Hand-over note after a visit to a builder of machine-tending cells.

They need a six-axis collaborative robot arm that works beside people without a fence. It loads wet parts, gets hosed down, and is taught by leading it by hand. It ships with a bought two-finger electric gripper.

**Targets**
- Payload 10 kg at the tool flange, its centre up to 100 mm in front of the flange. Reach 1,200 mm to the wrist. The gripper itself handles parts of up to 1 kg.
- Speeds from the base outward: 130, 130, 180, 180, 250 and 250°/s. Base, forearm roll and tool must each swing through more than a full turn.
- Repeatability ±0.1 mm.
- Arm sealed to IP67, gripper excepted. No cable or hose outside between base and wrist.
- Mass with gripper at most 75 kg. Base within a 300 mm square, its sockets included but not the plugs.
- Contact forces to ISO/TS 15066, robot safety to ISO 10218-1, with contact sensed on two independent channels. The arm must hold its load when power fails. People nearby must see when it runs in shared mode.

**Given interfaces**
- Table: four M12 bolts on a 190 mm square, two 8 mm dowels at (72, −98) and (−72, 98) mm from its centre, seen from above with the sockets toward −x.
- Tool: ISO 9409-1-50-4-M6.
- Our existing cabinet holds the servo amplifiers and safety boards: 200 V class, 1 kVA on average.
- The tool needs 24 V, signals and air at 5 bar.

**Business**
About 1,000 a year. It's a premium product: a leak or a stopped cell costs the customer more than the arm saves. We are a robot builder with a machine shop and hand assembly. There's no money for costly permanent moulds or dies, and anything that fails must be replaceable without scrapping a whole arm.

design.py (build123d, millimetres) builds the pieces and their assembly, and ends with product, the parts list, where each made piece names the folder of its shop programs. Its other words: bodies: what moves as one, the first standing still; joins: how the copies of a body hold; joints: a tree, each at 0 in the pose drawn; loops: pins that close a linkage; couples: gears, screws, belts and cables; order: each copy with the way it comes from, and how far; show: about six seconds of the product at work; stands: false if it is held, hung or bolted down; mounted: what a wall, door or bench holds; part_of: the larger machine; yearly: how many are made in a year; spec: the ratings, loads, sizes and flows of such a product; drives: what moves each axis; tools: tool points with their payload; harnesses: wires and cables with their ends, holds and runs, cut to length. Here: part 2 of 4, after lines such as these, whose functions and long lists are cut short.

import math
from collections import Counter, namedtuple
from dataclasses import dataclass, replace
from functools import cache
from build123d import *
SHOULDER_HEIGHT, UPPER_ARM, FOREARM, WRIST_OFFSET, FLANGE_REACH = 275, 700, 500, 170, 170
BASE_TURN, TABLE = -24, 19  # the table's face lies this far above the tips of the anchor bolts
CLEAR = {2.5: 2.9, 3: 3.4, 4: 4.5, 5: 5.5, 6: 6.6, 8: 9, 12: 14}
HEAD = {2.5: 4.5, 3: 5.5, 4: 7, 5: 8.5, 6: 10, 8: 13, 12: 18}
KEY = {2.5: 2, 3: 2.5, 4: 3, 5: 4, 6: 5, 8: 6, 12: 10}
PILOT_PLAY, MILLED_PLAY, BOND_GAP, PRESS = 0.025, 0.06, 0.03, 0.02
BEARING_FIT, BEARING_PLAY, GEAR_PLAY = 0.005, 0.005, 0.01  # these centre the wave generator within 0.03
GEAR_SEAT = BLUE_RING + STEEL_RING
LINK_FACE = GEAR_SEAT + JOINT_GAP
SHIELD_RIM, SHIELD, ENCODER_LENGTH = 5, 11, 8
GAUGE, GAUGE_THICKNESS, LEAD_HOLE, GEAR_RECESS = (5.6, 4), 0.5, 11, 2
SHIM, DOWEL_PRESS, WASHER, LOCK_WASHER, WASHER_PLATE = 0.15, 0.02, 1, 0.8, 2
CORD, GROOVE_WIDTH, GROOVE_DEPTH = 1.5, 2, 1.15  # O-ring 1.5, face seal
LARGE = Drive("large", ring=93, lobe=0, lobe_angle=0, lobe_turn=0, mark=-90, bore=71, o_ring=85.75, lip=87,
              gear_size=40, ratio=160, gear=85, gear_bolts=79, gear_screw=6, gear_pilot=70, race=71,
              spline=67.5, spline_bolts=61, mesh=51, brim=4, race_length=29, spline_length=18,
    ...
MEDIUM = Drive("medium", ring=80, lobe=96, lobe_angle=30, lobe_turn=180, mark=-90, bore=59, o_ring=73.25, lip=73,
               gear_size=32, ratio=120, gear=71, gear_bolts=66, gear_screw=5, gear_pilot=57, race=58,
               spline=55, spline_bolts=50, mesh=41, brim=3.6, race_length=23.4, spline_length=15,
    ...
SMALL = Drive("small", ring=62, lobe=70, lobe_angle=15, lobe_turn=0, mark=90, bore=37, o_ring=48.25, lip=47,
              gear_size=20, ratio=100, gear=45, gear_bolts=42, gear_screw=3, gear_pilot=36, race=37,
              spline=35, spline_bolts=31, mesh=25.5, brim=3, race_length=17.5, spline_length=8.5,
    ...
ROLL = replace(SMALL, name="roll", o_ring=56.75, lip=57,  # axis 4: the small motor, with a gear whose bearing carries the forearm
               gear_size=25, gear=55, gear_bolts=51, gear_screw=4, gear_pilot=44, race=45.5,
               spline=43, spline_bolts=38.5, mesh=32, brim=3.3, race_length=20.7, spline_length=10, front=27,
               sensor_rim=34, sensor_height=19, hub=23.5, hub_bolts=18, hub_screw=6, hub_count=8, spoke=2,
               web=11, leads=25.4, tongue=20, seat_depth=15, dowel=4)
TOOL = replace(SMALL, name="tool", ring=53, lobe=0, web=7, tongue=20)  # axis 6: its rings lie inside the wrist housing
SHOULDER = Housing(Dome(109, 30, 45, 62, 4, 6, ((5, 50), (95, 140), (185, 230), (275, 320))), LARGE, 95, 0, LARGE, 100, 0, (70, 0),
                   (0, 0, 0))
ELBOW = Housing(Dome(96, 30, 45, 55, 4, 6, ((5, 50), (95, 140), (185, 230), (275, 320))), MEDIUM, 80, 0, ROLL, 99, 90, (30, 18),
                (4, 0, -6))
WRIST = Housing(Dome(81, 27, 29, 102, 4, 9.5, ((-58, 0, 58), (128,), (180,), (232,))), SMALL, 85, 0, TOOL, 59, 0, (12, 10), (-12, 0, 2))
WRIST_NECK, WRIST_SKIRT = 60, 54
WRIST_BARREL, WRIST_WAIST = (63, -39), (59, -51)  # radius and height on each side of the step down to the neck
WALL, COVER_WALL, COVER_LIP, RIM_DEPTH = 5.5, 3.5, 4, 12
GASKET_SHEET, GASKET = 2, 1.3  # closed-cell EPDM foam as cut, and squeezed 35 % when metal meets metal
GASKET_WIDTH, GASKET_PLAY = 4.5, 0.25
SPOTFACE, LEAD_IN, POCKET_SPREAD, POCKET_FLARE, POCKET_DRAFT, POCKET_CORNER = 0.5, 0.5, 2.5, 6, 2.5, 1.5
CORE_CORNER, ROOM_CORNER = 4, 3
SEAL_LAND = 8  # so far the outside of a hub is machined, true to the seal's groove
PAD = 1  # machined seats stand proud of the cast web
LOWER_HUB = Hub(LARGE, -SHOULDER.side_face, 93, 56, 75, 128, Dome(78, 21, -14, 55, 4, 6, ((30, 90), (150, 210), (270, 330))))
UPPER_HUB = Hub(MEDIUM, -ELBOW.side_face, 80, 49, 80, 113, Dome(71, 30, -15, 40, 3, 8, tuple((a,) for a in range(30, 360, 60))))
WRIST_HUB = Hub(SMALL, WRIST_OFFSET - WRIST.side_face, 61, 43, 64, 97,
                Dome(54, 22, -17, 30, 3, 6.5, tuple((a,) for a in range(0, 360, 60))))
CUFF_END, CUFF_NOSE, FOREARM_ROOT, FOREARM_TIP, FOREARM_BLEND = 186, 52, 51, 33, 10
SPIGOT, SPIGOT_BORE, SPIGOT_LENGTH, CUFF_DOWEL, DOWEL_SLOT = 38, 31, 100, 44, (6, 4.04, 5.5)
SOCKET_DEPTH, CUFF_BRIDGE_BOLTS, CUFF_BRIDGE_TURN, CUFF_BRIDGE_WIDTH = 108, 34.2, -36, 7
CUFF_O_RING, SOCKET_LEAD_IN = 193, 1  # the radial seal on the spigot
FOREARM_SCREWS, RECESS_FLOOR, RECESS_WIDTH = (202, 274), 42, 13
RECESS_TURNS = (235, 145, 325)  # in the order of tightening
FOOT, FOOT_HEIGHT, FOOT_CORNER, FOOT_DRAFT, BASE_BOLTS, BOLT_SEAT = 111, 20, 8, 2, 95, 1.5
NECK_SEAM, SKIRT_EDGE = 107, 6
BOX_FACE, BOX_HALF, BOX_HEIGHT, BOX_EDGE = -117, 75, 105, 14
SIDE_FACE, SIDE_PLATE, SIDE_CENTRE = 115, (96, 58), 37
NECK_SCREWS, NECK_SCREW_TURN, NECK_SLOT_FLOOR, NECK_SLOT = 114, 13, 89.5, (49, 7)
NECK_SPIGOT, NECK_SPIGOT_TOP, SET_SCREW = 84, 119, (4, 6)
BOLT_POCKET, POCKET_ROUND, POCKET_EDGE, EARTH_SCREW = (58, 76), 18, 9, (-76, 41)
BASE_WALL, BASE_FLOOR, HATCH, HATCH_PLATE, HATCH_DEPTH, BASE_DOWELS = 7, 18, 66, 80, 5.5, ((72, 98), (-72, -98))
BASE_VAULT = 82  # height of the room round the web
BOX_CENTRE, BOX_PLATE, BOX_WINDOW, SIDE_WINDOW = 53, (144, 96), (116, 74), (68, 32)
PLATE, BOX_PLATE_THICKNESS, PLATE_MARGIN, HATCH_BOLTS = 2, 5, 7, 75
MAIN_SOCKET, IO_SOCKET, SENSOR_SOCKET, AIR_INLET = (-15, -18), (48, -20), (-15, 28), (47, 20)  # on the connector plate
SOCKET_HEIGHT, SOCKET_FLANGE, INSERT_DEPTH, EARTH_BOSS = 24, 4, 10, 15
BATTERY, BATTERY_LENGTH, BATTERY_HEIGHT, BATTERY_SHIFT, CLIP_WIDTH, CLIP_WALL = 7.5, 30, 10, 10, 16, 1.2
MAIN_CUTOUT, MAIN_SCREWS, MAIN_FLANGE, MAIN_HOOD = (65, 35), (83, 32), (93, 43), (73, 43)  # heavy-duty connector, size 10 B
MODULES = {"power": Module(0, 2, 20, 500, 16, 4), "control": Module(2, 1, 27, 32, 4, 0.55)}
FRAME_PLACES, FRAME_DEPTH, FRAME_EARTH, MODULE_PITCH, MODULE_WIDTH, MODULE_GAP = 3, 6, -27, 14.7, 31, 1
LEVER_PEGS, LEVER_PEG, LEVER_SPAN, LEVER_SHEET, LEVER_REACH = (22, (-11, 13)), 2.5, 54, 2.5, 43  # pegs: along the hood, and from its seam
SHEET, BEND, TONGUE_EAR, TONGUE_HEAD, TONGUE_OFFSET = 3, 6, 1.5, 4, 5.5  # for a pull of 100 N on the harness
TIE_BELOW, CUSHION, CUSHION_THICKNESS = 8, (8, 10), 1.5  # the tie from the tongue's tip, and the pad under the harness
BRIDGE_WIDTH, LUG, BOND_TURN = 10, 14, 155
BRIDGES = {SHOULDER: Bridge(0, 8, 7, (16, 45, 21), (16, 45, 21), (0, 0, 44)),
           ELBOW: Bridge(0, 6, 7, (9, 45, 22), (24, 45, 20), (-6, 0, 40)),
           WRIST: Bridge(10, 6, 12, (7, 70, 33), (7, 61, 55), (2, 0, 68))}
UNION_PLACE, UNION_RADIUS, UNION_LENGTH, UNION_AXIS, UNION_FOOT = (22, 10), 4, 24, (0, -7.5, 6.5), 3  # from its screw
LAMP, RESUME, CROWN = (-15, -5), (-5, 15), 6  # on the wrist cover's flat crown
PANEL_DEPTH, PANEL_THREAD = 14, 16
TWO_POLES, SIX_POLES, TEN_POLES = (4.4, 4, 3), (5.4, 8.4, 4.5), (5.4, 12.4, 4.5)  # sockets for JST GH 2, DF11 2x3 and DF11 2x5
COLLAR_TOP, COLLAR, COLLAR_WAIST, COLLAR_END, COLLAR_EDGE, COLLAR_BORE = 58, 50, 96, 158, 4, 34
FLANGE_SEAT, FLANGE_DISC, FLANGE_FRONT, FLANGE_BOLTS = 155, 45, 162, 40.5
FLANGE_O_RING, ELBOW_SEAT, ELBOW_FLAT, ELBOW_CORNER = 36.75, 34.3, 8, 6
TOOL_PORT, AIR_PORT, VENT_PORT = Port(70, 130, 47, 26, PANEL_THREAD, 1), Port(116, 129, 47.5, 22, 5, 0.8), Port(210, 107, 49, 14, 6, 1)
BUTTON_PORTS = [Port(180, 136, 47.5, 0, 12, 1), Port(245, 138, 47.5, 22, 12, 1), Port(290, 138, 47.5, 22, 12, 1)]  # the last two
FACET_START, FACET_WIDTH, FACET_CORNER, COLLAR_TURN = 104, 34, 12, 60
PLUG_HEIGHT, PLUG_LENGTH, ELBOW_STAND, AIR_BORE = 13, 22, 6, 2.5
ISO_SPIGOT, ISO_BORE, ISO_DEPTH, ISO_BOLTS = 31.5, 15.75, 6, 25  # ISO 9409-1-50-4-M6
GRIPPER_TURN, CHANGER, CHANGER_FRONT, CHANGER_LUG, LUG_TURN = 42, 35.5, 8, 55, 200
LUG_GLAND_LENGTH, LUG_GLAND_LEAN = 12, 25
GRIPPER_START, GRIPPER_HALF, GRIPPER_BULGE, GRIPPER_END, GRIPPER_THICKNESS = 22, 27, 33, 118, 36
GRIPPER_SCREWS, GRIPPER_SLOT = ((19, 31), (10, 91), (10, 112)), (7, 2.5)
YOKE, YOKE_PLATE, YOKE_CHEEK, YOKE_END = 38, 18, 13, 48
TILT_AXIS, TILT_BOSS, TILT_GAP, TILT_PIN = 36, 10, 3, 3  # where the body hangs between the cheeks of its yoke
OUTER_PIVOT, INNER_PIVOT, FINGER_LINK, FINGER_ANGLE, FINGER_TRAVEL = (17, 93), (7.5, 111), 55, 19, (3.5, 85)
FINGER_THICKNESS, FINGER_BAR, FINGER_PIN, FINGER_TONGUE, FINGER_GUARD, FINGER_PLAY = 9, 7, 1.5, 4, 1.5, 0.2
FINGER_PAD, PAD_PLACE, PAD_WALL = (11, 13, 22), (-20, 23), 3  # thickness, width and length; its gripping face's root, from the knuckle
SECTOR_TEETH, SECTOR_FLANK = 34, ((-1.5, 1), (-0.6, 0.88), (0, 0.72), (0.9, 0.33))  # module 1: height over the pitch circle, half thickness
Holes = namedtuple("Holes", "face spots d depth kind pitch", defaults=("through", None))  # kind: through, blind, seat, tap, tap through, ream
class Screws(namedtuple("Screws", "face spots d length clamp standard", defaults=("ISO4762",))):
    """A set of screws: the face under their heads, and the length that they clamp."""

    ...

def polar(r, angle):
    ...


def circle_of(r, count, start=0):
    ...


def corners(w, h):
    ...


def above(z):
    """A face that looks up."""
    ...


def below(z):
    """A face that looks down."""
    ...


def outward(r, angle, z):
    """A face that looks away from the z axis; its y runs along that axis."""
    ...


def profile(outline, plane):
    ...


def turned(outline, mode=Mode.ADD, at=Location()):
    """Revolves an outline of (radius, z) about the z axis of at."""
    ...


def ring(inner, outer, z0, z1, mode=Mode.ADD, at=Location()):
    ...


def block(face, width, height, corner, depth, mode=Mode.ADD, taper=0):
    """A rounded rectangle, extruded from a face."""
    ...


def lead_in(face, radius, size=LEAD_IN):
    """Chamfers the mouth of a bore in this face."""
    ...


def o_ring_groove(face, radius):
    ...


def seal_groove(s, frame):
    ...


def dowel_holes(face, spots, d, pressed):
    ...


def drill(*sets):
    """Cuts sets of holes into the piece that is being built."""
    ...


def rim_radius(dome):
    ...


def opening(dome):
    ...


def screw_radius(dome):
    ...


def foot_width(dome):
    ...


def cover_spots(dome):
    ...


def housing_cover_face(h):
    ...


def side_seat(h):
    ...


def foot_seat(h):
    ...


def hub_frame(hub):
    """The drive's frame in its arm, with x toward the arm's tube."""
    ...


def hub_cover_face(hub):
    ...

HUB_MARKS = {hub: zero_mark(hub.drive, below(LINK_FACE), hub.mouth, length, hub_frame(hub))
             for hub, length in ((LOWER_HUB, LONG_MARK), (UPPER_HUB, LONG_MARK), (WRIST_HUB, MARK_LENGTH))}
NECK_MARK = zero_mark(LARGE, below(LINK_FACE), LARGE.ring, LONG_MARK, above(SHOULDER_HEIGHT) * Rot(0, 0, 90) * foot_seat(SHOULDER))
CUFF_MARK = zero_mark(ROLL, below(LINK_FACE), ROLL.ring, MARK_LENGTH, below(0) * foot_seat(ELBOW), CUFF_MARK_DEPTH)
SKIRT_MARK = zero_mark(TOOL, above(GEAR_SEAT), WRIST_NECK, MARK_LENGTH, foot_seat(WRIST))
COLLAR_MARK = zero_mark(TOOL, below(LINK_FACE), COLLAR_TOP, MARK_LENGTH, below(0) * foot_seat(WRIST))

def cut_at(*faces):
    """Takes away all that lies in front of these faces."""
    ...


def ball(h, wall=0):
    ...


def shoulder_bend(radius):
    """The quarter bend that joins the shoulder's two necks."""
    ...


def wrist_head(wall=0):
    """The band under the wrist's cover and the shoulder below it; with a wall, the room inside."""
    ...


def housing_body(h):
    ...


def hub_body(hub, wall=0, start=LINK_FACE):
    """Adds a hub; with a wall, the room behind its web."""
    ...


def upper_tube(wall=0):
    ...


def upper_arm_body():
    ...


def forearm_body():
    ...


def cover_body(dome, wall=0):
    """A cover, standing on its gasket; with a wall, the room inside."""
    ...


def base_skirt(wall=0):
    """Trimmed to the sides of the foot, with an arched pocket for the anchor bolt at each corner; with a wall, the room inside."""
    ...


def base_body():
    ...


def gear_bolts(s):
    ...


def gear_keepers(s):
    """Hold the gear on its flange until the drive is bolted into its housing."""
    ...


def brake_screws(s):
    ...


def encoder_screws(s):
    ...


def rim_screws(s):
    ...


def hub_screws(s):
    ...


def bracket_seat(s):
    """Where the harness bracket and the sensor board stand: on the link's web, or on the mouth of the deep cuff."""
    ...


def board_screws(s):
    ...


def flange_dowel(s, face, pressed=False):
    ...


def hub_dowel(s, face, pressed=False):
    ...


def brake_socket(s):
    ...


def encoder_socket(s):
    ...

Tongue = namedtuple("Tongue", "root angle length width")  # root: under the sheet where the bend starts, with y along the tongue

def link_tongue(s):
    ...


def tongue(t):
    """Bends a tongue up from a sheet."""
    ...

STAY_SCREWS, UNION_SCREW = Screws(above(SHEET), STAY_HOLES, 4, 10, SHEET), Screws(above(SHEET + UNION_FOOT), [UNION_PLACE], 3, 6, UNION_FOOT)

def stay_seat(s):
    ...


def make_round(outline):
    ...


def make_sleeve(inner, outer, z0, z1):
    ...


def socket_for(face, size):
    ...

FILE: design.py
def make_brake_body(s):
    front, bore, disc = s.shield_back, s.shaft_end + 4, s.brake_bolts - s.brake_screw
    with BuildPart() as brake:
        turned([(bore, front), (s.brake, front, 0.5), (s.brake, s.brake_back, 0.5), (bore, s.brake_back), (bore, front - 4.6),
                (disc, front - 4.6), (disc, front - 2), (bore, front - 2)])
        block(brake_socket(s), 6, 6, 0.5, -4)
        socket_for(brake_socket(s), TWO_POLES)
        drill(brake_screws(s).clear(), encoder_screws(s).threads())
    return brake.part


def make_brake_disc(s):
    front, bore, hub, disc = s.shield_back, s.shaft_end - PRESS, s.shaft_end + 3, s.brake_bolts - s.brake_screw - 1
    return make_round([(bore, front, 0.3), (hub, front), (hub, front - 2.3), (disc, front - 2.3), (disc, front - 4.3), (hub, front - 4.3),
                       (hub, s.brake_back), (bore, s.brake_back)])


def make_encoder_head(s):
    with BuildPart() as head:
        ring(0, s.encoder, s.back, s.brake_back)
        block(above(s.brake_back), 7, 2 * s.brake_bolts + 6.5, 3, -encoder_screws(s).clamp)
        block(encoder_socket(s) * Pos(-2, 0, 0), 11, 11, 0.5, -ENCODER_LENGTH)
        block(encoder_socket(s), 4.4, 9, 0.2, -3, Mode.SUBTRACT)  # JST GH 6
        ring(0, s.shaft_end + 3.5, s.shaft_back - 0.5, s.brake_back, Mode.SUBTRACT)
        ring(0, s.tube + 0.5, s.back, s.brake_back, Mode.SUBTRACT)
        drill(encoder_screws(s).clear())
    return head.part


def make_encoder_ring(s):
    return make_sleeve(s.shaft_end + BOND_GAP, s.shaft_end + 3, s.shaft_back, s.brake_back)


def make_flexspline(s):
    brim, top, cup = GEAR_SEAT + s.brim, s.gear_top - 2.5, s.mesh - 1
    with BuildPart() as hat:
        turned([(s.gear, GEAR_SEAT), (s.gear, brim), (s.mesh - 0.5, brim), (s.mesh - 0.5, s.race_top), (s.mesh, s.race_top), (s.mesh, top),
                (cup, top), (cup, brim - 0.5), (s.gear_pilot, brim - 0.5), (s.gear_pilot, GEAR_SEAT)])
        drill(gear_bolts(s).clear(), gear_keepers(s).clear())
    return hat.part


def make_wave_generator(s):
    """Its collar clamps the front bearing's inner ring against the shaft's shoulder."""
    top, bore, race = s.gear_top - 2.5, s.shaft_end - PRESS, 0.75 * s.mesh
    return make_round([(bore, s.race_top), (bore + 0.3, s.race_top - 1), (bore + 0.3, s.front_top), (s.shoulder, s.front_top),
                       (s.shoulder, s.race_top), (s.mesh - 1.1, s.race_top, 0.5), (s.mesh - 1.1, top, 0.5), (race, top), (race, top - 2),
                       (bore + 3, top - 2), (bore + 3, top), (bore, top)])


def make_circular_spline(s):
    floor = s.gear_top - GEAR_RECESS
    with BuildPart() as spline:
        turned([(s.mesh + 0.1, s.race_top, LEAD_IN), (s.spline, s.race_top), (s.spline, s.gear_top), (s.gear_cover - GEAR_PLAY, s.gear_top, 0.3),
                (s.gear_cover - GEAR_PLAY, floor), (s.mesh + 0.1, floor)])
        drill(rim_screws(s).clear())
    return spline.part


def make_roller_outer(s):
    with BuildPart() as race:
        ring(s.race + 0.1, s.gear, GEAR_SEAT + s.brim, s.race_top)
        drill(gear_bolts(s).clear(), gear_keepers(s).clear())
    return race.part


def make_roller_inner(s):
    with BuildPart() as race:
        ring(s.mesh + 1, s.race, GEAR_SEAT + s.brim + 1, s.race_top)
        drill(rim_screws(s).threads())
    return race.part


def make_cushion():
    with BuildPart() as pad:
        block(above(0), *CUSHION, 1, CUSHION_THICKNESS)
    return pad.part


def make_gauge():
    with BuildPart() as foil:
        block(above(0), *GAUGE, 0.5, GAUGE_THICKNESS)
    return foil.part


def make_screw(standard, d, length):
    r, tip = d / 2, 0.12 * d
    head, top = {"ISO4762": ([(r, 0), (HEAD[d] / 2, 0), (HEAD[d] / 2, d, 0.1 * d)], d),
                 "ISO7380": ([(r, 0), (0.95 * d, 0), (0.95 * d, 0.1 * d), (0.6 * d, 0.55 * d, -0.4 * d)], 0.55 * d)}[standard]
    with BuildPart() as screw:
        turned([(0, -length), (r, -length, tip), *head, (0, top)])
        with BuildSketch(Plane.XY.offset(top)):
            RegularPolygon((KEY[d] - 0.5 * (standard != "ISO4762")) / 2, 6, major_radius=False)
        extrude(amount=-(0.55 if standard == "ISO4762" else 0.35) * d, mode=Mode.SUBTRACT)
    return screw.part


def make_set_screw(d, length):
    with BuildPart() as screw:
        turned([(0, -length), (d / 2, -length, 0.12 * d), (d / 2, 0, 0.1 * d), (0, 0)])
        with BuildSketch():
            RegularPolygon(d / 4, 6, major_radius=False)
        extrude(amount=-0.6 * d, mode=Mode.SUBTRACT)
    return screw.part


def make_dowel(s):
    length = 2 * s.dowel + 2
    return make_round([(0, 0), (s.dowel / 2, 0, 0.1 * s.dowel), (s.dowel / 2, length, 0.1 * s.dowel), (0, length)])


# Covers

def cover_screws(dome):
    return Screws(above(GASKET + COVER_LIP), cover_spots(dome), dome.screw, {4: 12, 3: 10}[dome.screw], GASKET + COVER_LIP, "ISO7380")


def screw_pockets(dome, wall=0):
    """Scoops out the pockets in which a cover's screws sit; with a wall, what lies round them."""
    floor, far = -WALL if wall else COVER_LIP + SPOTFACE, rim_radius(dome) + 10
    for pocket in dome.pockets:
        first, last, sections = pocket[0] - POCKET_SPREAD, pocket[-1] + POCKET_SPREAD, []
        middle = (first + last) / 2
        for z in (floor, dome.height + 1):
            with BuildSketch(Plane.XY.offset(z)) as section:
                with BuildLine():
                    inner = ThreePointArc(*(polar(screw_radius(dome), a) for a in (first, middle, last)))
                    outer = ThreePointArc(*(polar(far, a) for a in (last + POCKET_FLARE, middle, first - POCKET_FLARE)))
                    Line(inner @ 1, outer @ 0)
                    Line(outer @ 1, inner @ 0)
                make_face()
                offset(amount=dome.scoop + wall + (z - COVER_LIP) * math.tan(math.radians(POCKET_DRAFT)))
            sections.append(section.sketch)
        with BuildPart(mode=Mode.PRIVATE) as scoop:
            loft(sections, ruled=True)
            fillet(scoop.edges().group_by(Axis.Z)[0], POCKET_CORNER)
        add(scoop.part, mode=Mode.SUBTRACT)


@cache
def cover_shape(dome, wall=0):
    with BuildPart() as shape:
        add(cover_body(dome, wall))
        screw_pockets(dome, wall)
    return shape.part


def cover_holes(dome):
    """From the gasket's side, and from outside."""
    crown = [Holes(above(dome.height), [spot], d, CROWN, "tap through", 1) for spot, d in ((LAMP, 16), (RESUME, 12))]
    return ([Holes(below(-GASKET), [(x, -y) for x, y in cover_spots(dome)], CLEAR[dome.screw], GASKET + COVER_LIP + SPOTFACE)],
            [Holes(above(COVER_LIP + SPOTFACE), cover_spots(dome), 2 * dome.screw + 0.5, SPOTFACE, "seat"), *crown * (dome is WRIST.dome)])


def cover_feet(dome, play=0):
    """Under each screw a foot stands on the housing, in a notch of the gasket"""
    with BuildSketch() as feet:
        with Locations(*(Rot(0, 0, angle) for pocket in dome.pockets for angle in pocket)):
            SlotCenterPoint((rim_radius(dome), 0), (screw_radius(dome), 0), foot_width(dome) + 2 * play)
    return feet.sketch


def make_cover(dome):
    with BuildPart() as cover:
        add(cover_shape(dome))
        add(cover_shape(dome, COVER_WALL), mode=Mode.SUBTRACT)
        with BuildSketch():
            add(cover.faces().sort_by(Axis.Z)[0])
            add(cover_feet(dome), mode=Mode.INTERSECT)
        extrude(amount=GASKET, dir=(0, 0, -1))
        drill(*sum(cover_holes(dome), []))
    return cover.part


def make_cover_gasket(dome):
    with BuildPart() as gasket:
        ring(opening(dome), rim_radius(dome), 0, GASKET_SHEET)
        extrude(cover_feet(dome, GASKET_PLAY), GASKET_SHEET, mode=Mode.SUBTRACT)
    return gasket.part


# Shoulder, elbow and wrist housing

def seats(h):
    return [(h.side, side_seat(h)), (h.foot, foot_seat(h))]


def bridge_screws(h):
    return Screws(above(SHEET), circle_of(round(opening(h.dome)) - 9, 2, 90), 4, 10, SHEET)


def earth_screw(z, spot):
    """Clamps a ring lug under a serrated washer"""
    return Screws(above(z + WASHER + LOCK_WASHER), [spot], 4, 8, WASHER + LOCK_WASHER)


def housing_bond(h):
    """The housing's own earth screw"""
    return earth_screw(0, polar(round(opening(h.dome)) - 9, BOND_TURN))


@cache
def housing_room(h, stock=0):
    """The cored inside"""
    face, mouth = housing_cover_face(h), opening(h.dome)
    with BuildPart() as room:
        ends = [face * above(-RIM_DEPTH), *(seat * above(-s.seat_depth) for s, seat in seats(h))]
        if h is SHOULDER:
            ball(h, WALL)
            shoulder_bend(h.side.ring - WALL)
            cut_at(*ends)
            fillet(room.faces().filter_by(GeomType.PLANE).edges(), CORE_CORNER)
        else:
            if h is WRIST:
                wrist_head(WALL)
            else:
                with BuildSketch(Plane(face * above(-h.dome.cut) * Rot(90, 0, 0))) as section:
                    Circle(h.dome.ball - WALL)
                    with Locations((0, h.dome.cut - RIM_DEPTH)):
                        Rectangle(h.dome.ball, 2 * h.dome.ball, align=(Align.MIN, Align.MAX), mode=Mode.INTERSECT)
                    fillet(section.vertices().group_by(Axis.Y)[-1].sort_by(Axis.X)[-1], CORE_CORNER)
                revolve(axis=Axis(face))
            for s, seat in seats(h):
                neck, start = (WRIST_BARREL[0] - WALL, -2 * h.foot_face) if s is TOOL else (s.ring - WALL, 10 - seat.position.length)
                turned([(0, start), (neck, start), (neck, -s.seat_depth, -CORE_CORNER), (0, -s.seat_depth)], at=seat)
            cut_at(*ends)
        with BuildSketch(Plane(face * above(-RIM_DEPTH))):
            Circle(mouth)
            with Locations(*(Rot(0, 0, turn) * Pos(mouth, 0) for turn in (90, 270, BOND_TURN))):
                SlotOverall(2 * LUG + 2, LUG, mode=Mode.SUBTRACT)
        extrude(amount=RIM_DEPTH + stock)
        for s, seat in seats(h):
            ring(0, s.bore - stock, -s.seat_depth - 4, stock, at=seat * Rot(0, 0, 100))
    return room.part


def seat_holes(s, seat):
    return [gear_bolts(s).threads(seat), flange_dowel(s, seat)]


def rim_holes(h):
    return [screws.threads(housing_cover_face(h)) for screws in (cover_screws(h.dome), bridge_screws(h), housing_bond(h))]


def make_housing(h):
    with BuildPart() as housing:
        add(housing_body(h))
        add(housing_room(h), mode=Mode.SUBTRACT)
        if h is WRIST:
            ring(0, WRIST_SKIRT, 0, GEAR_SEAT, Mode.SUBTRACT, foot_seat(h))
            drill(SKIRT_MARK)
        for s, seat in seats(h):
            lead_in(seat, s.bore)
            drill(*seat_holes(s, seat))
        drill(*rim_holes(h))
    return housing.part


def bridge_tongues(h):
    """For the side drive, and for the foot drive."""
    b = BRIDGES[h]
    return [Tongue(Pos(b.bow, 0) * Rot(0, 0, turn) * Pos(arm, b.stagger) * Rot(0, 0, -90), angle, length, b.width)
            for turn, (arm, angle, length) in ((0, b.side), (180, b.foot))]


def bridge_strip(h):
    screws, b = bridge_screws(h), BRIDGES[h]
    with BuildSketch() as strip:
        if b.bow:
            SlotArc(Edge.make_three_point_arc(screws.spots[0], (b.bow, 0), screws.spots[1]), BRIDGE_WIDTH)
        else:
            SlotCenterToCenter(math.dist(*screws.spots), BRIDGE_WIDTH, rotation=90)
        for t, (arm, *_) in zip(bridge_tongues(h), (b.side, b.foot)):
            with Locations(t.root):
                Rectangle(t.width, arm, align=(Align.CENTER, Align.MAX))
        with Locations(*screws.spots):
            Circle(CLEAR[screws.d] / 2, mode=Mode.SUBTRACT)
    return strip.sketch


def make_harness_bridge(h):
    """Spans a housing's opening; the harness is tied to its two tongues."""
    with BuildPart() as bridge:
        extrude(bridge_strip(h), SHEET)
        for t in bridge_tongues(h):
            tongue(t)
    return bridge.part


# Upper arm and forearm

LINK_BONDS = {LARGE: earth_screw(LARGE.web_top, (-50, 22)), SMALL: earth_screw(SMALL.web_top, (-14, 22))}  # base, upper arm and forearm


def web_holes(s, frame):
    """What a driven link has in its web, seen from the drive: holes for hub screws, gauge leads and dowel."""
    face, dowel = frame * below(s.web_seat), hub_dowel(s, below(s.web_seat))
    return [Holes(face, [(x, -y) for x, y in hub_screws(s).spots], CLEAR[s.hub_screw], s.web),
            Holes(face, circle_of(s.leads, 2), LEAD_HOLE, s.web), dowel._replace(face=frame * dowel.face)]


def web_threads(s, frame, earthed=False):
    """For the board's screws and the earth screw: through a thin web from the drive's side, blind in a thick one."""
    sets = [board_screws(s), LINK_BONDS[s]] if earthed else [board_screws(s)]
    if s is not TOOL:
        return [screws.threads(frame) for screws in sets]
    return [Holes(frame * below(s.web_seat), [(x, -y) for x, y in screws.spots], screws.d, s.web, "tap through") for screws in sets]


def gear_room_step(hub):
    """The radius round the torque sensor, and the height above the gear's bolts from which a cone of 45 degrees leads to it."""
    s = hub.drive
    return min(s.room, hub.dome.ball - WALL - 1), s.race_top + s.gear_screw + 1.5


def gear_room_outline(hub, stock=0):
    """Machined all over. On its wall the casting has twice the stock, since the errors of the arm's length fall there."""
    s, (waist, heads), side = hub.drive, gear_room_step(hub), 2 * stock
    cone = [(s.room - side, heads), (waist - side, heads + s.room - waist)] * (waist < s.room)
    return [(0, LINK_FACE - stock), (s.room - side, LINK_FACE - stock), *cone, (waist - side, s.web_seat - stock, -ROOM_CORNER),
            (0, s.web_seat - stock)]


def hub_opening(hub):
    """Centre and radius of the way to the hub screws, along the joint's axis."""
    lean = math.radians(hub.dome.lean)
    return round(hub.dome.cut * math.sin(lean), 1), round(opening(hub.dome) * math.cos(lean), 1)


@cache
def arm_room(hubs, stock=0):
    """The cored inside of an arm"""
    with BuildPart() as room:
        if WRIST_HUB in hubs:
            end = CUFF_END + SOCKET_DEPTH
            turned([(0, CUFF_END - stock), (SPIGOT - stock, CUFF_END - stock), (SPIGOT - stock, end), (SPIGOT - 2.5, end),
                    (SPIGOT - 2.5, end + 60), (FOREARM_TIP - WALL, FOREARM), (0, FOREARM)])
        else:
            upper_tube(WALL)
        for hub in hubs:
            s, frame, (centre, radius) = hub.drive, hub_frame(hub), hub_opening(hub)
            turned([(0, 0), (hub.mouth + 1, 0), (hub.mouth + 1, hub.step), (hub.dome.ball - 1, hub.barrel),
                    (hub.dome.ball - 1, s.web_top - PAD - 0.5), (0, s.web_top - PAD - 0.5)], Mode.SUBTRACT, frame * Rot(0, 0, 180))
            with BuildPart(mode=Mode.PRIVATE) as behind:
                hub_body(hub, WALL, s.web_top - PAD - 0.5)
                cut_at(hub_cover_face(hub) * above(-RIM_DEPTH))
                fillet(behind.faces().filter_by(Plane(hub_cover_face(hub))).edges(), CORE_CORNER)
            add(behind.part)
            ring(0, radius, s.web_top + 1, hub.centre + hub.dome.ball, at=frame * Pos(centre, 0, 0))
            ring(0, radius - 1, s.web_seat, s.web_top + stock, Mode.SUBTRACT, frame * Pos(centre, 0, 0))
            ring(0, s.boss - stock, s.web_seat - stock, s.web_top + stock, at=frame)
            turned(gear_room_outline(hub, stock), at=frame)
    return room.part


def hub_threads(hub):
    s, frame = hub.drive, hub_frame(hub)
    return [*web_threads(s, frame, s in LINK_BONDS), STAY_SCREWS.threads(frame * stay_seat(s)),
            cover_screws(hub.dome).threads(hub_cover_face(hub))]


def machine_hub(hub):
    s, frame = hub.drive, hub_frame(hub)
    if hub is LOWER_HUB:  # here the land reaches the foot of the tube's blend
        ring(hub.mouth, hub.mouth + WALL, LINK_FACE, LINK_FACE + SEAL_LAND, Mode.SUBTRACT, frame * Rot(0, 0, 180))
    seal_groove(s, frame)
    lead_in(frame * below(LINK_FACE), s.room)
    lead_in(frame * below(s.web_seat), s.boss)
    drill(*web_holes(s, frame), *hub_threads(hub), HUB_MARKS[hub])


def make_upper_arm():
    with BuildPart() as arm:
        add(upper_arm_body())
        add(arm_room((LOWER_HUB, UPPER_HUB)), mode=Mode.SUBTRACT)
        machine_hub(LOWER_HUB)
        machine_hub(UPPER_HUB)
    return arm.part


def forearm_screws(turn):
    """The first row draws the spigot onto one side of its socket and so takes up the play; the two others clamp it square to that.
    At 6 kN a screw the joint stays shut up to 430 N m either way, without friction."""
    return Screws(outward(RECESS_FLOOR + WASHER, turn, 0), [(0, z) for z in FOREARM_SCREWS], 6, 12, RECESS_FLOOR + WASHER - SPIGOT,
                  "ISO7380")


# One dowel clocks the forearm on the cuff. It lies in a radial slot, along which the first row of screws draws the spigot
CUFF_DOWEL_SEAT = Rot(0, 0, RECESS_TURNS[0] - 180) * Pos(CUFF_DOWEL, 0, CUFF_END)


def make_forearm():
    with BuildPart() as arm:
        add(forearm_body())
        add(arm_room((WRIST_HUB,)), mode=Mode.SUBTRACT)
        machine_hub(WRIST_HUB)
        lead_in(below(CUFF_END), SPIGOT, SOCKET_LEAD_IN)
        with BuildSketch(Plane(CUFF_DOWEL_SEAT)):
            SlotOverall(*DOWEL_SLOT[:2])
        extrude(amount=DOWEL_SLOT[2], mode=Mode.SUBTRACT)
        for screws in map(forearm_screws, RECESS_TURNS):
            with BuildSketch(Plane(screws.face * Pos(0, sum(FOREARM_SCREWS) / 2, -WASHER))):
                SlotCenterToCenter(math.dist(*screws.spots), RECESS_WIDTH, rotation=90)
            extrude(amount=RECESS_WIDTH, mode=Mode.SUBTRACT)
            drill(screws.clear()._replace(depth=screws.clamp + 1))
    return arm.part


def mouth_outline(s, face):
    """The inside of a turned link, from its web's bore out to its mouth."""
    heads = face + s.race_top + s.gear_screw + 1.5
    return [(s.boss, face + s.web_top), (s.boss, face + s.web_seat, 0.5), (s.spline + 3, face + s.web_seat, -1.5), (s.spline + 3, heads),
            (s.room, heads), (s.room, face + LINK_FACE, LEAD_IN)]


def cuff_outline():
    start, end, spigot = ELBOW.foot_face + LINK_FACE, CUFF_END + SPIGOT_LENGTH, SPIGOT - PILOT_PLAY
    return [(SPIGOT_BORE, end, 1), (spigot, end, 1), (spigot, CUFF_END, -0.8), (CUFF_NOSE, CUFF_END), (ROLL.ring, CUFF_END - 24, -50),
            (ROLL.ring, start, 0.5), *mouth_outline(ROLL, ELBOW.foot_face)[::-1], (SPIGOT_BORE, ELBOW.foot_face + ROLL.web_top)]


CUFF_GROOVE = (SPIGOT - GROOVE_DEPTH, CUFF_O_RING - GROOVE_WIDTH / 2, CUFF_O_RING + GROOVE_WIDTH / 2)  # radius and ends
CUFF_MOUTH = above(CUFF_END + SPIGOT_LENGTH)
CUFF_BRIDGE_SCREWS = Screws(above(SHEET), [polar(CUFF_BRIDGE_BOLTS, turn) for turn in (CUFF_BRIDGE_TURN, 180 - CUFF_BRIDGE_TURN)], 3, 8,
                            SHEET)


def cuff_holes():
    return [dowel_holes(CUFF_DOWEL_SEAT, [(0, 0)], MEDIUM.dowel, pressed=True), CUFF_BRIDGE_SCREWS.threads(CUFF_MOUTH),
            *(forearm_screws(turn).threads(through=SPIGOT - SPIGOT_BORE + 0.5) for turn in RECESS_TURNS)]

def cuff_bridge_strip():
    spots = CUFF_BRIDGE_SCREWS.spots
    with BuildSketch() as strip:
        SlotCenterPoint((0, spots[0][1]), spots[0], CUFF_BRIDGE_WIDTH)
        with Locations(*board_screws(ROLL).spots):
            SlotCenterPoint((0, -2), (0, 0), CUFF_BRIDGE_WIDTH + 1)
        with Locations((0, -TONGUE_OFFSET - BEND - SHEET)):
            Rectangle(ROLL.tongue_width, CUFF_BRIDGE_WIDTH, align=(Align.CENTER, Align.MAX))
        with Locations(*spots):
            Circle(CLEAR[CUFF_BRIDGE_SCREWS.d] / 2, mode=Mode.SUBTRACT)
    return strip.sketch


def cuff_bridge_threads():
    return board_screws(ROLL).threads(above(-bracket_seat(ROLL)), through=SHEET)


def make_cuff_bridge():
    """Holds the harness and the sensor board at the cuff's mouth, where a hand reaches them"""
    with BuildPart() as bridge:
        extrude(cuff_bridge_strip(), SHEET)
        tongue(link_tongue(ROLL))
        drill(cuff_bridge_threads())
    return bridge.part


def make_cuff():
    with BuildPart() as cuff:
        turned(cuff_outline())
        ring(CUFF_GROOVE[0], SPIGOT, *CUFF_GROOVE[1:], Mode.SUBTRACT)
        seal_groove(ROLL, above(ELBOW.foot_face))
        drill(*web_holes(ROLL, above(ELBOW.foot_face)), *cuff_holes(), CUFF_MARK)
    return cuff.part


# Button collar and tool flange

def collar_outline():
    start, nest = WRIST.foot_face + LINK_FACE, FLANGE_DISC + PILOT_PLAY
    return [(nest, COLLAR_END, 0.3), (COLLAR, COLLAR_END, -COLLAR_EDGE), (COLLAR, COLLAR_WAIST, -40), (COLLAR_TOP, start + 3, -4),
            (COLLAR_TOP, start, 0.5),
            *mouth_outline(TOOL, WRIST.foot_face)[::-1], (COLLAR_BORE, WRIST.foot_face + TOOL.web_top), (COLLAR_BORE, FLANGE_SEAT),
            (nest, FLANGE_SEAT)]


def port_face(port):
    return outward(port.floor, port.turn, port.z)


def port_holes(port):
    seat = Holes(port_face(port) * above(COLLAR + 1 - port.floor), [(0, 0)], port.seat, COLLAR + 1 - port.floor, "seat")
    past, kind = (3, "tap") if port is TOOL_PORT else (1, "tap through")  # the largest one runs out in the web
    return [seat] * bool(port.seat) + [Holes(port_face(port), [(0, 0)], port.thread, port.floor - COLLAR_BORE + past, kind, port.pitch)]


COLLAR_PORTS = [TOOL_PORT, AIR_PORT, VENT_PORT, *BUTTON_PORTS]
FLANGE_SCREWS = Screws(above(FLANGE_FRONT - 3.3), circle_of(FLANGE_BOLTS, 8, 0), 3, 10, FLANGE_FRONT - 3.3 - FLANGE_SEAT)
ELBOW_FLOOR = Rot(0, 0, AIR_PORT.turn) * Pos(ELBOW_SEAT - ELBOW_CORNER, 0, AIR_PORT.z - ELBOW_FLAT / 2)
TOOL_THREADS = Holes(above(FLANGE_REACH), circle_of(ISO_BOLTS, 4, 45), 6, 10, "tap")


def make_collar():
    with BuildPart() as collar:
        turned(collar_outline())
        o_ring_groove(above(FLANGE_SEAT), FLANGE_O_RING)
        with BuildSketch(Plane(ELBOW_FLOOR)):  # a flat in the bore, on which the air elbow seals
            SlotCenterToCenter(ELBOW_FLAT, 2 * ELBOW_CORNER, rotation=90)
        extrude(amount=COLLAR, mode=Mode.SUBTRACT)
        port = BUTTON_PORTS[0]
        block(outward(port.floor, port.turn, FACET_START + COLLAR), FACET_WIDTH, 2 * COLLAR, FACET_CORNER, WALL, Mode.SUBTRACT)
        drive = above(WRIST.foot_face) * Rot(0, 0, COLLAR_TURN)
        seal_groove(TOOL, drive)
        drill(*web_holes(TOOL, drive), *web_threads(TOOL, drive), FLANGE_SCREWS.threads(), *sum(map(port_holes, COLLAR_PORTS), []),
              COLLAR_MARK)
    return collar.part


def tool_flange_outline():
    return [(0, FLANGE_REACH - ISO_DEPTH), (ISO_BORE, FLANGE_REACH - ISO_DEPTH), (ISO_BORE, FLANGE_REACH, 0.5),
            (ISO_SPIGOT, FLANGE_REACH, 0.5), (ISO_SPIGOT, FLANGE_FRONT),
            (FLANGE_DISC, FLANGE_FRONT, 0.5), (FLANGE_DISC, FLANGE_SEAT, 0.5), (0, FLANGE_SEAT)]


def tool_flange_holes():
    return [Holes(above(FLANGE_FRONT), FLANGE_SCREWS.spots, 6, 3.3, "seat"), FLANGE_SCREWS.clear(), TOOL_THREADS,
            Holes(above(FLANGE_REACH), circle_of(ISO_BOLTS, 2, 90), 6, 6, "ream")]


def make_tool_flange():
    with BuildPart() as flange:
        turned(tool_flange_outline())
        drill(*tool_flange_holes())
    return flange.part


# Base

BASE_DRIVE = below(SHOULDER_HEIGHT - SHOULDER.foot_face)
HATCH_FACE, BOX_SEAT = below(HATCH_DEPTH), outward(-BOX_FACE, 180, BOX_CENTRE)
SIDE_SEATS = [outward(SIDE_FACE, turn, SIDE_CENTRE) for turn in (270, 90)]
WINDOWS = {"box": (BOX_SEAT, BOX_WINDOW), "near": (SIDE_SEATS[0], SIDE_WINDOW), "far": (SIDE_SEATS[1], SIDE_WINDOW)}
HATCH_SCREWS = Screws(above(PLATE), circle_of(HATCH_BOLTS, 8, 22.5), 4, 8, PLATE, "ISO7380")
SIDE_SCREWS = HATCH_SCREWS._replace(spots=corners(*(size - 2 * PLATE_MARGIN for size in SIDE_PLATE)))
BOX_SPOTS = corners(*(size - 2 * PLATE_MARGIN - 2 for size in BOX_PLATE))
BOX_SCREWS = Screws(above(BOX_PLATE_THICKNESS), BOX_SPOTS, 4, 12, BOX_PLATE_THICKNESS, "ISO7380")
SOCKET_SCREWS = Screws(Pos(*MAIN_SOCKET, BOX_PLATE_THICKNESS + SOCKET_FLANGE + WASHER), corners(*MAIN_SCREWS), 4, 10,
                       SOCKET_FLANGE + WASHER, "ISO7380")
EARTH_TERMINAL = Screws(Pos(EARTH_SCREW[0], 0, 0) * outward(BOLT_POCKET[1] - 2, 270, EARTH_SCREW[1]), [(0, 0)], 5, 8, 0)
NECK_TURNS = [quarter + side * NECK_SCREW_TURN for quarter in range(0, 360, 90) for side in (1, -1)]
NECK_THREADS = [Holes(outward(LARGE.ring, turn, NECK_SCREWS), [(0, 0)], SET_SCREW[0], LARGE.ring - NECK_SPIGOT + 0.5, "tap through")
                for turn in NECK_TURNS]
NECK_SLOTS = [outward(NECK_SLOT_FLOOR, turn, NECK_SCREWS) for turn in range(0, 360, 90)]


@cache
def base_room(stock=0):
    """The cored inside of the base"""
    roof = BASE_DRIVE.position.Z - LARGE.web_top
    with BuildPart() as room:
        add(base_skirt(BASE_WALL))
        turned([(0, BASE_FLOOR), (2 * FOOT, BASE_FLOOR), (2 * FOOT, BASE_VAULT), (NECK_SPIGOT - 4, BASE_VAULT, -6), (HATCH + 1, roof + PAD),
                (0, roof + PAD)], Mode.INTERSECT, Rot(0, 0, 180))
        fillet(room.faces().sort_by(Axis.Z)[0].edges(), CORE_CORNER)
        block(BOX_SEAT * Pos(0, 3, -RIM_DEPTH), 2 * (BOX_HALF - BASE_WALL - 1), BOX_HEIGHT - BASE_FLOOR - BASE_WALL + 4, FOOT_CORNER, -24)
        block(BOX_SEAT * above(stock), *BOX_WINDOW, FOOT_CORNER, -RIM_DEPTH - stock - 1)
        for seat in SIDE_SEATS:
            block(seat * above(stock), *SIDE_WINDOW, FOOT_CORNER, -30 - stock)
        turned([(0, 0), (9, 0), (7, -EARTH_BOSS, -2), (0, -EARTH_BOSS)], Mode.SUBTRACT, EARTH_TERMINAL.face)
        ring(0, HATCH, -stock, BASE_FLOOR + 1)
        ring(0, HATCH - 2, roof - stock, roof + PAD, Mode.SUBTRACT)
    return room.part


def base_well_outline(stock=0):
    """The well in which the first torque sensor sits"""
    floor, top = BASE_DRIVE.position.Z - LARGE.web_seat, NECK_SPIGOT_TOP + WALL
    return [(0, top), (LARGE.spline + 5, top), (LARGE.spline + 3.5, floor - PAD, -3), (LARGE.hub + 2, floor - PAD),
            (LARGE.hub + 1 - stock, floor + stock), (0, floor + stock)]


def base_holes():
    """By the side from which they are made."""
    return {"top": [*web_holes(LARGE, BASE_DRIVE), Holes(above(FOOT_HEIGHT), corners(2 * BASE_BOLTS, 2 * BASE_BOLTS), 25, BOLT_SEAT, "seat")],
            "bottom": [Holes(below(0), corners(2 * BASE_BOLTS, 2 * BASE_BOLTS), CLEAR[12], FOOT_HEIGHT),
                       Holes(below(0), BASE_DOWELS, 8, 10, "ream"),
                       HATCH_SCREWS.threads(HATCH_FACE)],
            "box": [BOX_SCREWS.threads(BOX_SEAT)],
            "near": [SIDE_SCREWS.threads(SIDE_SEATS[0]), Holes(EARTH_TERMINAL.face * above(3), [(0, 0)], 12, 3, "seat"),
                     EARTH_TERMINAL.threads()],
            "far": [SIDE_SCREWS.threads(SIDE_SEATS[1])],
            "jig": web_threads(LARGE, BASE_DRIVE, earthed=True)}


def round_window(window, play=0):
    """Width, height and corner of a window's gasket; with play, of its recess. The plate's screws stand outside it."""
    rim = GASKET_WIDTH + play
    return window[0] + 2 * rim, window[1] + 2 * rim, FOOT_CORNER + rim


def make_base():
    with BuildPart() as base:
        add(base_body())
        turned([(0, NECK_SEAM), (NECK_SPIGOT - MILLED_PLAY, NECK_SEAM), (NECK_SPIGOT - MILLED_PLAY, NECK_SPIGOT_TOP, LEAD_IN),
                (0, NECK_SPIGOT_TOP)])
        turned(base_well_outline(), Mode.SUBTRACT)
        add(base_room(), mode=Mode.SUBTRACT)
        ring(0, HATCH_PLATE + 1, 0, HATCH_DEPTH, Mode.SUBTRACT)
        ring(0, HATCH + GASKET_WIDTH + GASKET_PLAY, -GASKET, 0, Mode.SUBTRACT, HATCH_FACE)
        for seat, window in WINDOWS.values():
            block(seat, *round_window(window, GASKET_PLAY), -GASKET, Mode.SUBTRACT)
        ring(0, LARGE.boss, LARGE.web_seat, LARGE.web_top, Mode.SUBTRACT, BASE_DRIVE)
        lead_in(BASE_DRIVE * below(LARGE.web_seat), LARGE.boss)
        drill(*sum(base_holes().values(), []))
    return base.part


def base_neck_outline():
    top = BASE_DRIVE.position.Z - LINK_FACE
    return [(LARGE.room, top, LEAD_IN), (LARGE.ring, top, 0.5), (LARGE.ring, NECK_SEAM, 0.5), (NECK_SPIGOT, NECK_SEAM, 0.5),
            (NECK_SPIGOT, NECK_SPIGOT_TOP), (LARGE.room, NECK_SPIGOT_TOP)]


def make_base_neck():
    """A set screw lies sunk in a small hole at each end of its four shallow slots."""
    with BuildPart() as neck:
        turned(base_neck_outline(), at=Rot(0, 0, 135))
        seal_groove(LARGE, BASE_DRIVE)
        drill(NECK_MARK, *NECK_THREADS)
        with BuildSketch(*map(Plane, NECK_SLOTS)):
            SlotOverall(*NECK_SLOT)
        extrude(amount=WALL, mode=Mode.SUBTRACT)
    return neck.part


def make_bottom_plate():
    with BuildPart() as plate:
        ring(0, HATCH_PLATE, 0, PLATE)
        drill(HATCH_SCREWS.clear())
    return plate.part


def make_bottom_gasket():
    with BuildPart() as gasket:
        ring(HATCH, HATCH + GASKET_WIDTH, 0, GASKET_SHEET)
    return gasket.part


def make_side_plate():
    with BuildPart() as plate:
        block(above(0), *SIDE_PLATE, 4, PLATE)
        drill(SIDE_SCREWS.clear())
    return plate.part


def make_window_gasket(window):
    with BuildPart() as gasket:
        block(above(0), *round_window(window), GASKET_SHEET)
        block(above(0), *window, FOOT_CORNER, GASKET_SHEET, Mode.SUBTRACT)
    return gasket.part


def make_side_gasket():
    return make_window_gasket(SIDE_WINDOW)


def make_connector_gasket():
    return make_window_gasket(BOX_WINDOW)


def connector_threads():
    return [SOCKET_SCREWS.threads(through=BOX_PLATE_THICKNESS),
            *(Holes(BOX_SCREWS.face, [spot], d, BOX_PLATE_THICKNESS, "tap through", 1)
              for spot, d in ((IO_SOCKET, PANEL_THREAD), (SENSOR_SOCKET, PANEL_THREAD), (AIR_INLET, 10)))]


def make_connector_plate(tapped=True):
    with BuildPart() as plate:
        block(above(0), *BOX_PLATE, BOX_EDGE - 3, BOX_PLATE_THICKNESS)
        block(Pos(*MAIN_SOCKET), *MAIN_CUTOUT, 3, BOX_PLATE_THICKNESS, Mode.SUBTRACT)
        drill(BOX_SCREWS.clear(), *connector_threads() * tapped)
    return plate.part


# Bought fittings

def lever_pegs(z):
    with BuildSketch(Plane.XZ) as pegs:
        with Locations((LEVER_PEGS[0], z), (-LEVER_PEGS[0], z)):
            Circle(LEVER_PEG)
    extrude(pegs.sketch, LEVER_SPAN / 2 + 1.5, both=True)


def make_locking_lever():
    """A stirrup round one end of the main connector, which draws the pegs of hood and housing together; drawn shut"""
    x, (low, high) = LEVER_PEGS
    with BuildPart() as lever:
        extrude(profile([(x - 6, low - 6, -4), (x + 6, low - 6, -4), (LEVER_REACH, 1, -3), (LEVER_REACH, high, -3), (x + 6, high + 6, -4),
                         (x - 6, high + 6, -4)], Plane.XZ), LEVER_SPAN / 2, both=True)
        block(above(low - 7), 2 * (LEVER_REACH - LEVER_SHEET), LEVER_SPAN - 2 * LEVER_SHEET, 3, high - low + 14, Mode.SUBTRACT)
        with BuildSketch(Plane.XZ):
            with Locations((0, low), (0, high)):
                SlotCenterToCenter(2 * x, 2 * LEVER_PEG)
        extrude(amount=LEVER_SPAN, both=True, mode=Mode.SUBTRACT)
    return lever.part


def module_back(module):
    """Where the wires leave a module of the main socket."""
    return Pos((module.first + (module.places - FRAME_PLACES) / 2) * MODULE_PITCH, 0) * below(-INSERT_DEPTH)


def make_main_socket():
    with BuildPart() as socket:
        block(above(0), *MAIN_FLANGE, 4, SOCKET_FLANGE)
        block(above(0), *MAIN_HOOD, 4, SOCKET_HEIGHT)
        lever_pegs(SOCKET_HEIGHT + LEVER_PEGS[1][0])
        block(above(0), MAIN_CUTOUT[0] - 2, MAIN_CUTOUT[1] - 2, 3, -FRAME_DEPTH)
        for module in MODULES.values():
            block(module_back(module), module.places * MODULE_PITCH - MODULE_GAP, MODULE_WIDTH, 1, FRAME_DEPTH - INSERT_DEPTH)
        block(above(SOCKET_HEIGHT), *MAIN_CUTOUT, 3, -12, Mode.SUBTRACT)
        drill(Holes(above(SOCKET_FLANGE), SOCKET_SCREWS.spots, CLEAR[4], SOCKET_FLANGE))
    return socket.part


def make_main_hood():
    with BuildPart() as hood:
        block(above(0), *MAIN_HOOD, 5, 45, taper=2)
        fillet(hood.edges().group_by(Axis.Z)[-1], 3)
        block(above(0), MAIN_HOOD[0] + 3, MAIN_HOOD[1] + 4, 5, 7)
        block(above(0), *MAIN_CUTOUT, 3, -11)
        lever_pegs(LEVER_PEGS[1][1])
        turned([(0, 45), (16, 45), (16, 52, 1), (14, 52), (14, 66, -4), (0, 66)])
    return hood.part


def make_panel_part(thread, depth, head, height, edge=0.5, nose=None, bore=0, plug=None):
    """A round part that screws into a wall, on a seal of its own: socket, button, lamp, vent or air fitting."""
    top = [(nose[0], height), (nose[0], nose[1], 0.5), (bore / 2, nose[1])] if nose else [(0, height)]
    with BuildPart() as part:
        turned([(bore / 2, -depth), (thread / 2, -depth, 0.4), (thread / 2, 0), (head / 2, 0), (head / 2, height, edge), *top])
        if plug:
            socket_for(below(-depth), plug)
    return part.part


def make_lamp_nut():
    with BuildPart() as nut:
        with BuildSketch():
            RegularPolygon(9.5, 6, major_radius=False)
            Circle(8, mode=Mode.SUBTRACT)
        extrude(amount=3)
    return nut.part


def make_io_plug():
    return make_round([(0, 9), (6, 9), (6, 0), (7.5, 0), (7.5, 30), (5, 42), (0, 42)])


def make_tool_plug():
    """An angled M8 plug; its cable leaves along y."""
    with BuildPart() as plug:
        turned([(0, 6), (4, 6), (4, 0), (5, 0), (5, PLUG_HEIGHT), (0, PLUG_HEIGHT)])
        turned([(0, -6), (5.5, -6, -4), (5.5, 10), (3.5, PLUG_LENGTH), (0, PLUG_LENGTH)], at=above(PLUG_HEIGHT) * Rot(-90, 0, 0))
    return plug.part


def make_air_elbow():
    with BuildPart() as elbow:
        turned([(0, -4), (2.5, -4, 0.4), (2.5, 0), (3.5, 0), (3.5, ELBOW_STAND), (0, ELBOW_STAND)])
        turned([(0, -4), (4, -4, 1), (4, 6, 0.5), (0, 6)], at=above(ELBOW_STAND) * Rot(-90, 0, 0))
        ring(0, AIR_BORE / 2, -4, ELBOW_STAND + 1.5, Mode.SUBTRACT)
        ring(0, 1, 0, 6, Mode.SUBTRACT, above(ELBOW_STAND) * Rot(-90, 0, 0))
    return elbow.part


def union_end(side):
    """A mouth of the air union, from its screw."""
    return Pos(*UNION_AXIS) * Rot(0, 90 * side, 0) * above(UNION_LENGTH / 2)


def make_air_union():
    _, y, z = UNION_AXIS
    with BuildPart() as union:
        block(Pos(0, y / 2), 2 * UNION_RADIUS, 2 * UNION_RADIUS - y, 2, UNION_FOOT)
        block(Pos(0, y), 2 * UNION_RADIUS, UNION_RADIUS, 1, z)
        turned([(0, 0), (UNION_RADIUS, 0, 0.5), (UNION_RADIUS, -UNION_LENGTH, 0.5), (0, -UNION_LENGTH)], at=union_end(1))
        ring(0, AIR_BORE / 2, -UNION_LENGTH, 0, Mode.SUBTRACT, union_end(1))
        drill(Holes(above(UNION_FOOT), [(0, 0)], CLEAR[UNION_SCREW.d], UNION_FOOT))
    return union.part


def make_battery():
    with BuildPart() as pack:
        turned([(0, 0), (BATTERY, 0, -1), (BATTERY, BATTERY_LENGTH, -1), (0, BATTERY_LENGTH)])
        socket_for(above(BATTERY_LENGTH), (4.7, 6, 4.5))  # JST PH 2
    return pack.part


def make_battery_clip():
    with BuildPart() as clip:
        block(above(0), CLIP_WIDTH, 3 * BATTERY, 2, BATTERY_HEIGHT - BATTERY - 0.5)
        with BuildSketch(Plane.YZ):
            with Locations((0, BATTERY_HEIGHT)):
                Circle(BATTERY + CLIP_WALL)
                Circle(BATTERY, mode=Mode.SUBTRACT)
                Polygon((0, 0), polar(4 * BATTERY, 25), polar(4 * BATTERY, 155), align=None, mode=Mode.SUBTRACT)
        extrude(amount=CLIP_WIDTH / 2 - 2, both=True)
    return clip.part


# The gripper and its quick changer, bought accessories of which only the outside is drawn

CHANGER_SCREWS = Screws(above(2), TOOL_THREADS.spots, 6, 10, 2, "ISO7380")

LUG_GLAND = Pos(CHANGER_LUG, 0, 0) * Rot(0, LUG_GLAND_LEAN, 0)


def make_quick_changer():
    with BuildPart() as changer:
        turned([(0, 0), (ISO_SPIGOT + 0.05, 0), (ISO_SPIGOT + 0.05, -7), (CHANGER + 1.5, -7, 0.5), (CHANGER + 1.5, CHANGER_FRONT, 0.5),
                (14, CHANGER_FRONT, 0.6),
                (14, CHANGER_FRONT - 2), (15, CHANGER_FRONT - 2), (15, 2), (0, 2)])
        block(Rot(0, 0, LUG_TURN) * Pos(CHANGER_LUG - 7, 0, -7), 26, 16, 6, 10)
        turned([(0, 0), (5, 0), (3.5, LUG_GLAND_LENGTH), (0, LUG_GLAND_LENGTH)], at=Rot(0, 0, LUG_TURN) * LUG_GLAND)
        drill(CHANGER_SCREWS.clear(), Holes(above(CHANGER_FRONT), CHANGER_SCREWS.spots, 12, CHANGER_FRONT - CHANGER_SCREWS.clamp, "seat"))
    return changer.part


TILT_SCREWS = [Screws(outward(YOKE - 4, turn, TILT_AXIS), circle_of(TILT_BOSS - 3, 2), 3, 8, YOKE - 4 - GRIPPER_HALF - TILT_GAP, "ISO7380")
               for turn in (0, 180)]
PIVOT_STEP = (INNER_PIVOT[0] - OUTER_PIVOT[0], INNER_PIVOT[1] - OUTER_PIVOT[1])


def make_gripper_yoke():
    """Latches into the quick changer. The body tilts between its cheeks, and two screws in each lock it."""
    with BuildPart() as yoke:
        turned([(0, CHANGER_FRONT), (CHANGER, CHANGER_FRONT), (YOKE, YOKE_PLATE, -20), (YOKE - 1, YOKE_END, -5), (0, YOKE_END)],
               at=Rot(0, 0, 270))
        half = [(YOKE + 2, 0), (YOKE + 2, YOKE_PLATE - 4), (YOKE_CHEEK + 4, YOKE_PLATE, -6), (YOKE_CHEEK, YOKE_END, -11)]
        extrude(profile(half + [(-y, *rest) for y, *rest in half[::-1]], Plane.YZ), YOKE + 2, both=True, mode=Mode.INTERSECT)
        block(above(YOKE_PLATE), 2 * (GRIPPER_HALF + TILT_GAP), 3 * YOKE, 1, YOKE_END, Mode.SUBTRACT)
        with Locations((0, 0, TILT_AXIS)):
            Cylinder(TILT_PIN + 0.05, 2 * (GRIPPER_HALF + TILT_GAP + TILT_PIN), rotation=(0, 90, 0), mode=Mode.SUBTRACT)
        for screws in TILT_SCREWS:
            drill(screws.clear(), Holes(screws.face * above(WALL), screws.spots, 2 * screws.d + 0.5, WALL, "seat"))
        turned([(0, 3), (13, 3), (14.4, CHANGER_FRONT - 2.5), (14.4, CHANGER_FRONT - 2), (13.9, CHANGER_FRONT - 2), (13.9, CHANGER_FRONT),
                (0, CHANGER_FRONT)])  # the changer's latch
    return yoke.part


def finger_pins(spots, length):
    with BuildSketch(Plane.XZ) as pins:
        with Locations(*spots):
            Circle(FINGER_PIN)
    extrude(pins.sketch, length / 2, both=True)


def make_gripper_body():
    mouth = FINGER_THICKNESS + 2 * (FINGER_GUARD + 2 * FINGER_PLAY)
    pivots = [(side * x, z) for x, z in (OUTER_PIVOT, INNER_PIVOT) for side in (1, -1)]
    with BuildPart() as body:
        half = [(GRIPPER_HALF, GRIPPER_START, -3), (GRIPPER_HALF - 1, 83, -30), (GRIPPER_BULGE, 99, -10), (GRIPPER_HALF - 5, GRIPPER_END, -18)]
        extrude(profile(half + [(-x, *rest) for x, *rest in half[::-1]], Plane.XZ), GRIPPER_THICKNESS / 2, both=True)
        fillet(body.faces().filter_by(Plane.XZ).edges(), 2)
        with Locations((0, 0, TILT_AXIS)):
            Cylinder(TILT_BOSS, 2 * (GRIPPER_HALF + TILT_GAP), rotation=(0, 90, 0))
            Cylinder(TILT_PIN, 2 * (GRIPPER_HALF + TILT_GAP + TILT_PIN) - 1, rotation=(0, 90, 0))
        with Locations((0, 0, OUTER_PIVOT[1] - 6)):
            Box(3 * GRIPPER_BULGE, mouth, FINGER_LINK, align=(Align.CENTER, Align.CENTER, Align.MIN), mode=Mode.SUBTRACT)
        with Locations((0, 0, OUTER_PIVOT[1])):
            Box(2 * OUTER_PIVOT[0] + 10, FINGER_THICKNESS, 2 * OUTER_PIVOT[0] + 4, mode=Mode.SUBTRACT)
        finger_pins(pivots, mouth + 1)
        for turn in (90, 270):
            for spot in pivots:
                ring(0, FINGER_BAR / 2, 0, WALL, at=outward(FINGER_THICKNESS / 2 + FINGER_PLAY, turn, 0) * Pos(*spot))
            face = outward(GRIPPER_THICKNESS / 2, turn, 0)
            block(face * Pos(0, GRIPPER_SCREWS[-1][1]), *GRIPPER_SLOT, 1, -1.5, Mode.SUBTRACT)
            drill(Holes(face, [(side * x, z) for x, z in GRIPPER_SCREWS for side in (1, -1)], 4, 1.5, "seat"))
        drill(*(screws.threads() for screws in TILT_SCREWS))
    return body.part


def make_finger_link(side=0):
    """A bar of a finger's parallelogram, forked for the fingertip; the outer bars of the two sides are geared to each other."""
    with BuildPart() as link:
        with BuildSketch(Plane.XZ):
            SlotCenterPoint((0, FINGER_LINK / 2), (0, 0), FINGER_BAR)
            with Locations((0, 0), (0, FINGER_LINK)):
                Circle(FINGER_PIN + 0.05, mode=Mode.SUBTRACT)
        extrude(amount=FINGER_THICKNESS / 2, both=True)
        with Locations((0, 0, FINGER_LINK), *[(0, 0, 0)] * (not side)):
            Box(2 * FINGER_BAR, FINGER_TONGUE + 2 * FINGER_PLAY, 4 * FINGER_BAR, mode=Mode.SUBTRACT)
        if side:
            with BuildSketch(Plane.XZ):
                Circle(OUTER_PIVOT[0] - 1.25)
                with Locations((2, 4)):
                    Rectangle(FINGER_LINK, FINGER_LINK, align=Align.MAX, mode=Mode.INTERSECT)
                with PolarLocations(OUTER_PIVOT[0], 10, 174 + side * 90 / SECTOR_TEETH, 3600 / SECTOR_TEETH):
                    Polygon(*((x, -y) for x, y in SECTOR_FLANK), *SECTOR_FLANK[::-1], align=None)
                Circle(2 * FINGER_PIN, mode=Mode.SUBTRACT)
            extrude(amount=FINGER_TONGUE / 2, both=True)
    return link.part


def make_finger_guard():
    """Clipped round the inner bar: its two cheeks cover the gap to the outer bar, where a hand could be pinched."""
    back, inside = FINGER_BAR / 2, FINGER_THICKNESS / 2 + FINGER_PLAY
    with BuildPart() as guard:
        extrude(profile([(0, 5, -1), (13, 5, -2), (19, 37, -3), (7, FINGER_LINK, -3), (0, FINGER_LINK, -1)], Plane.XZ), inside + FINGER_GUARD,
                both=True)
        Box(FINGER_BAR, FINGER_THICKNESS, 3 * FINGER_LINK, mode=Mode.SUBTRACT)
        with BuildSketch(Plane.XZ):
            with Locations((back, 0)):
                Rectangle(FINGER_LINK, 2 * FINGER_LINK, align=Align.MIN)
            with Locations((back, FINGER_LINK / 2 - 2)):
                Rectangle(FINGER_GUARD, 2 * FINGER_BAR, align=(Align.MIN, Align.CENTER), mode=Mode.SUBTRACT)
        extrude(amount=inside, both=True, mode=Mode.SUBTRACT)
    return guard.part


def pad_seat(mode=Mode.ADD):
    """The blade of a fingertip, over which its pad is drawn."""
    (thickness, width, length), (x, z) = FINGER_PAD, PAD_PLACE
    block(Pos(x + thickness - 2 * PAD_WALL + 1.5, 0, z), thickness - 2 * PAD_WALL - 1, width - PAD_WALL, 1, length - PAD_WALL, mode)


def make_fingertip():
    (thickness, width, _), (x, z) = FINGER_PAD, PAD_PLACE
    with BuildPart() as tip:
        with BuildSketch(Plane.XZ):
            SlotCenterPoint(Vector(PIVOT_STEP) / 2, (0, 0), FINGER_BAR - 1)
            Polygon((x + PAD_WALL, z), (PIVOT_STEP[0] - 1, PIVOT_STEP[1] - 4), (PIVOT_STEP[0] + 2, PIVOT_STEP[1]), (x + thickness, z), align=None)
        extrude(amount=FINGER_TONGUE / 2, both=True)
        finger_pins([(0, 0), PIVOT_STEP], FINGER_THICKNESS)
        block(Pos(x + thickness / 2 + 1, 0, z), thickness - 1, width - 1, 1, -1.2)
        pad_seat()
    return tip.part


def make_finger_pad():
    (thickness, width, length), (x, z) = FINGER_PAD, PAD_PLACE
    with BuildPart() as pad:
        block(Pos(x + thickness / 2, 0, z), thickness, width, 2, length)
        fillet(pad.edges().group_by(Axis.Z)[-1], 1.5)
        pad_seat(Mode.SUBTRACT)
    return pad.part



BASE = above(TABLE) * Rot(0, 0, BASE_TURN)
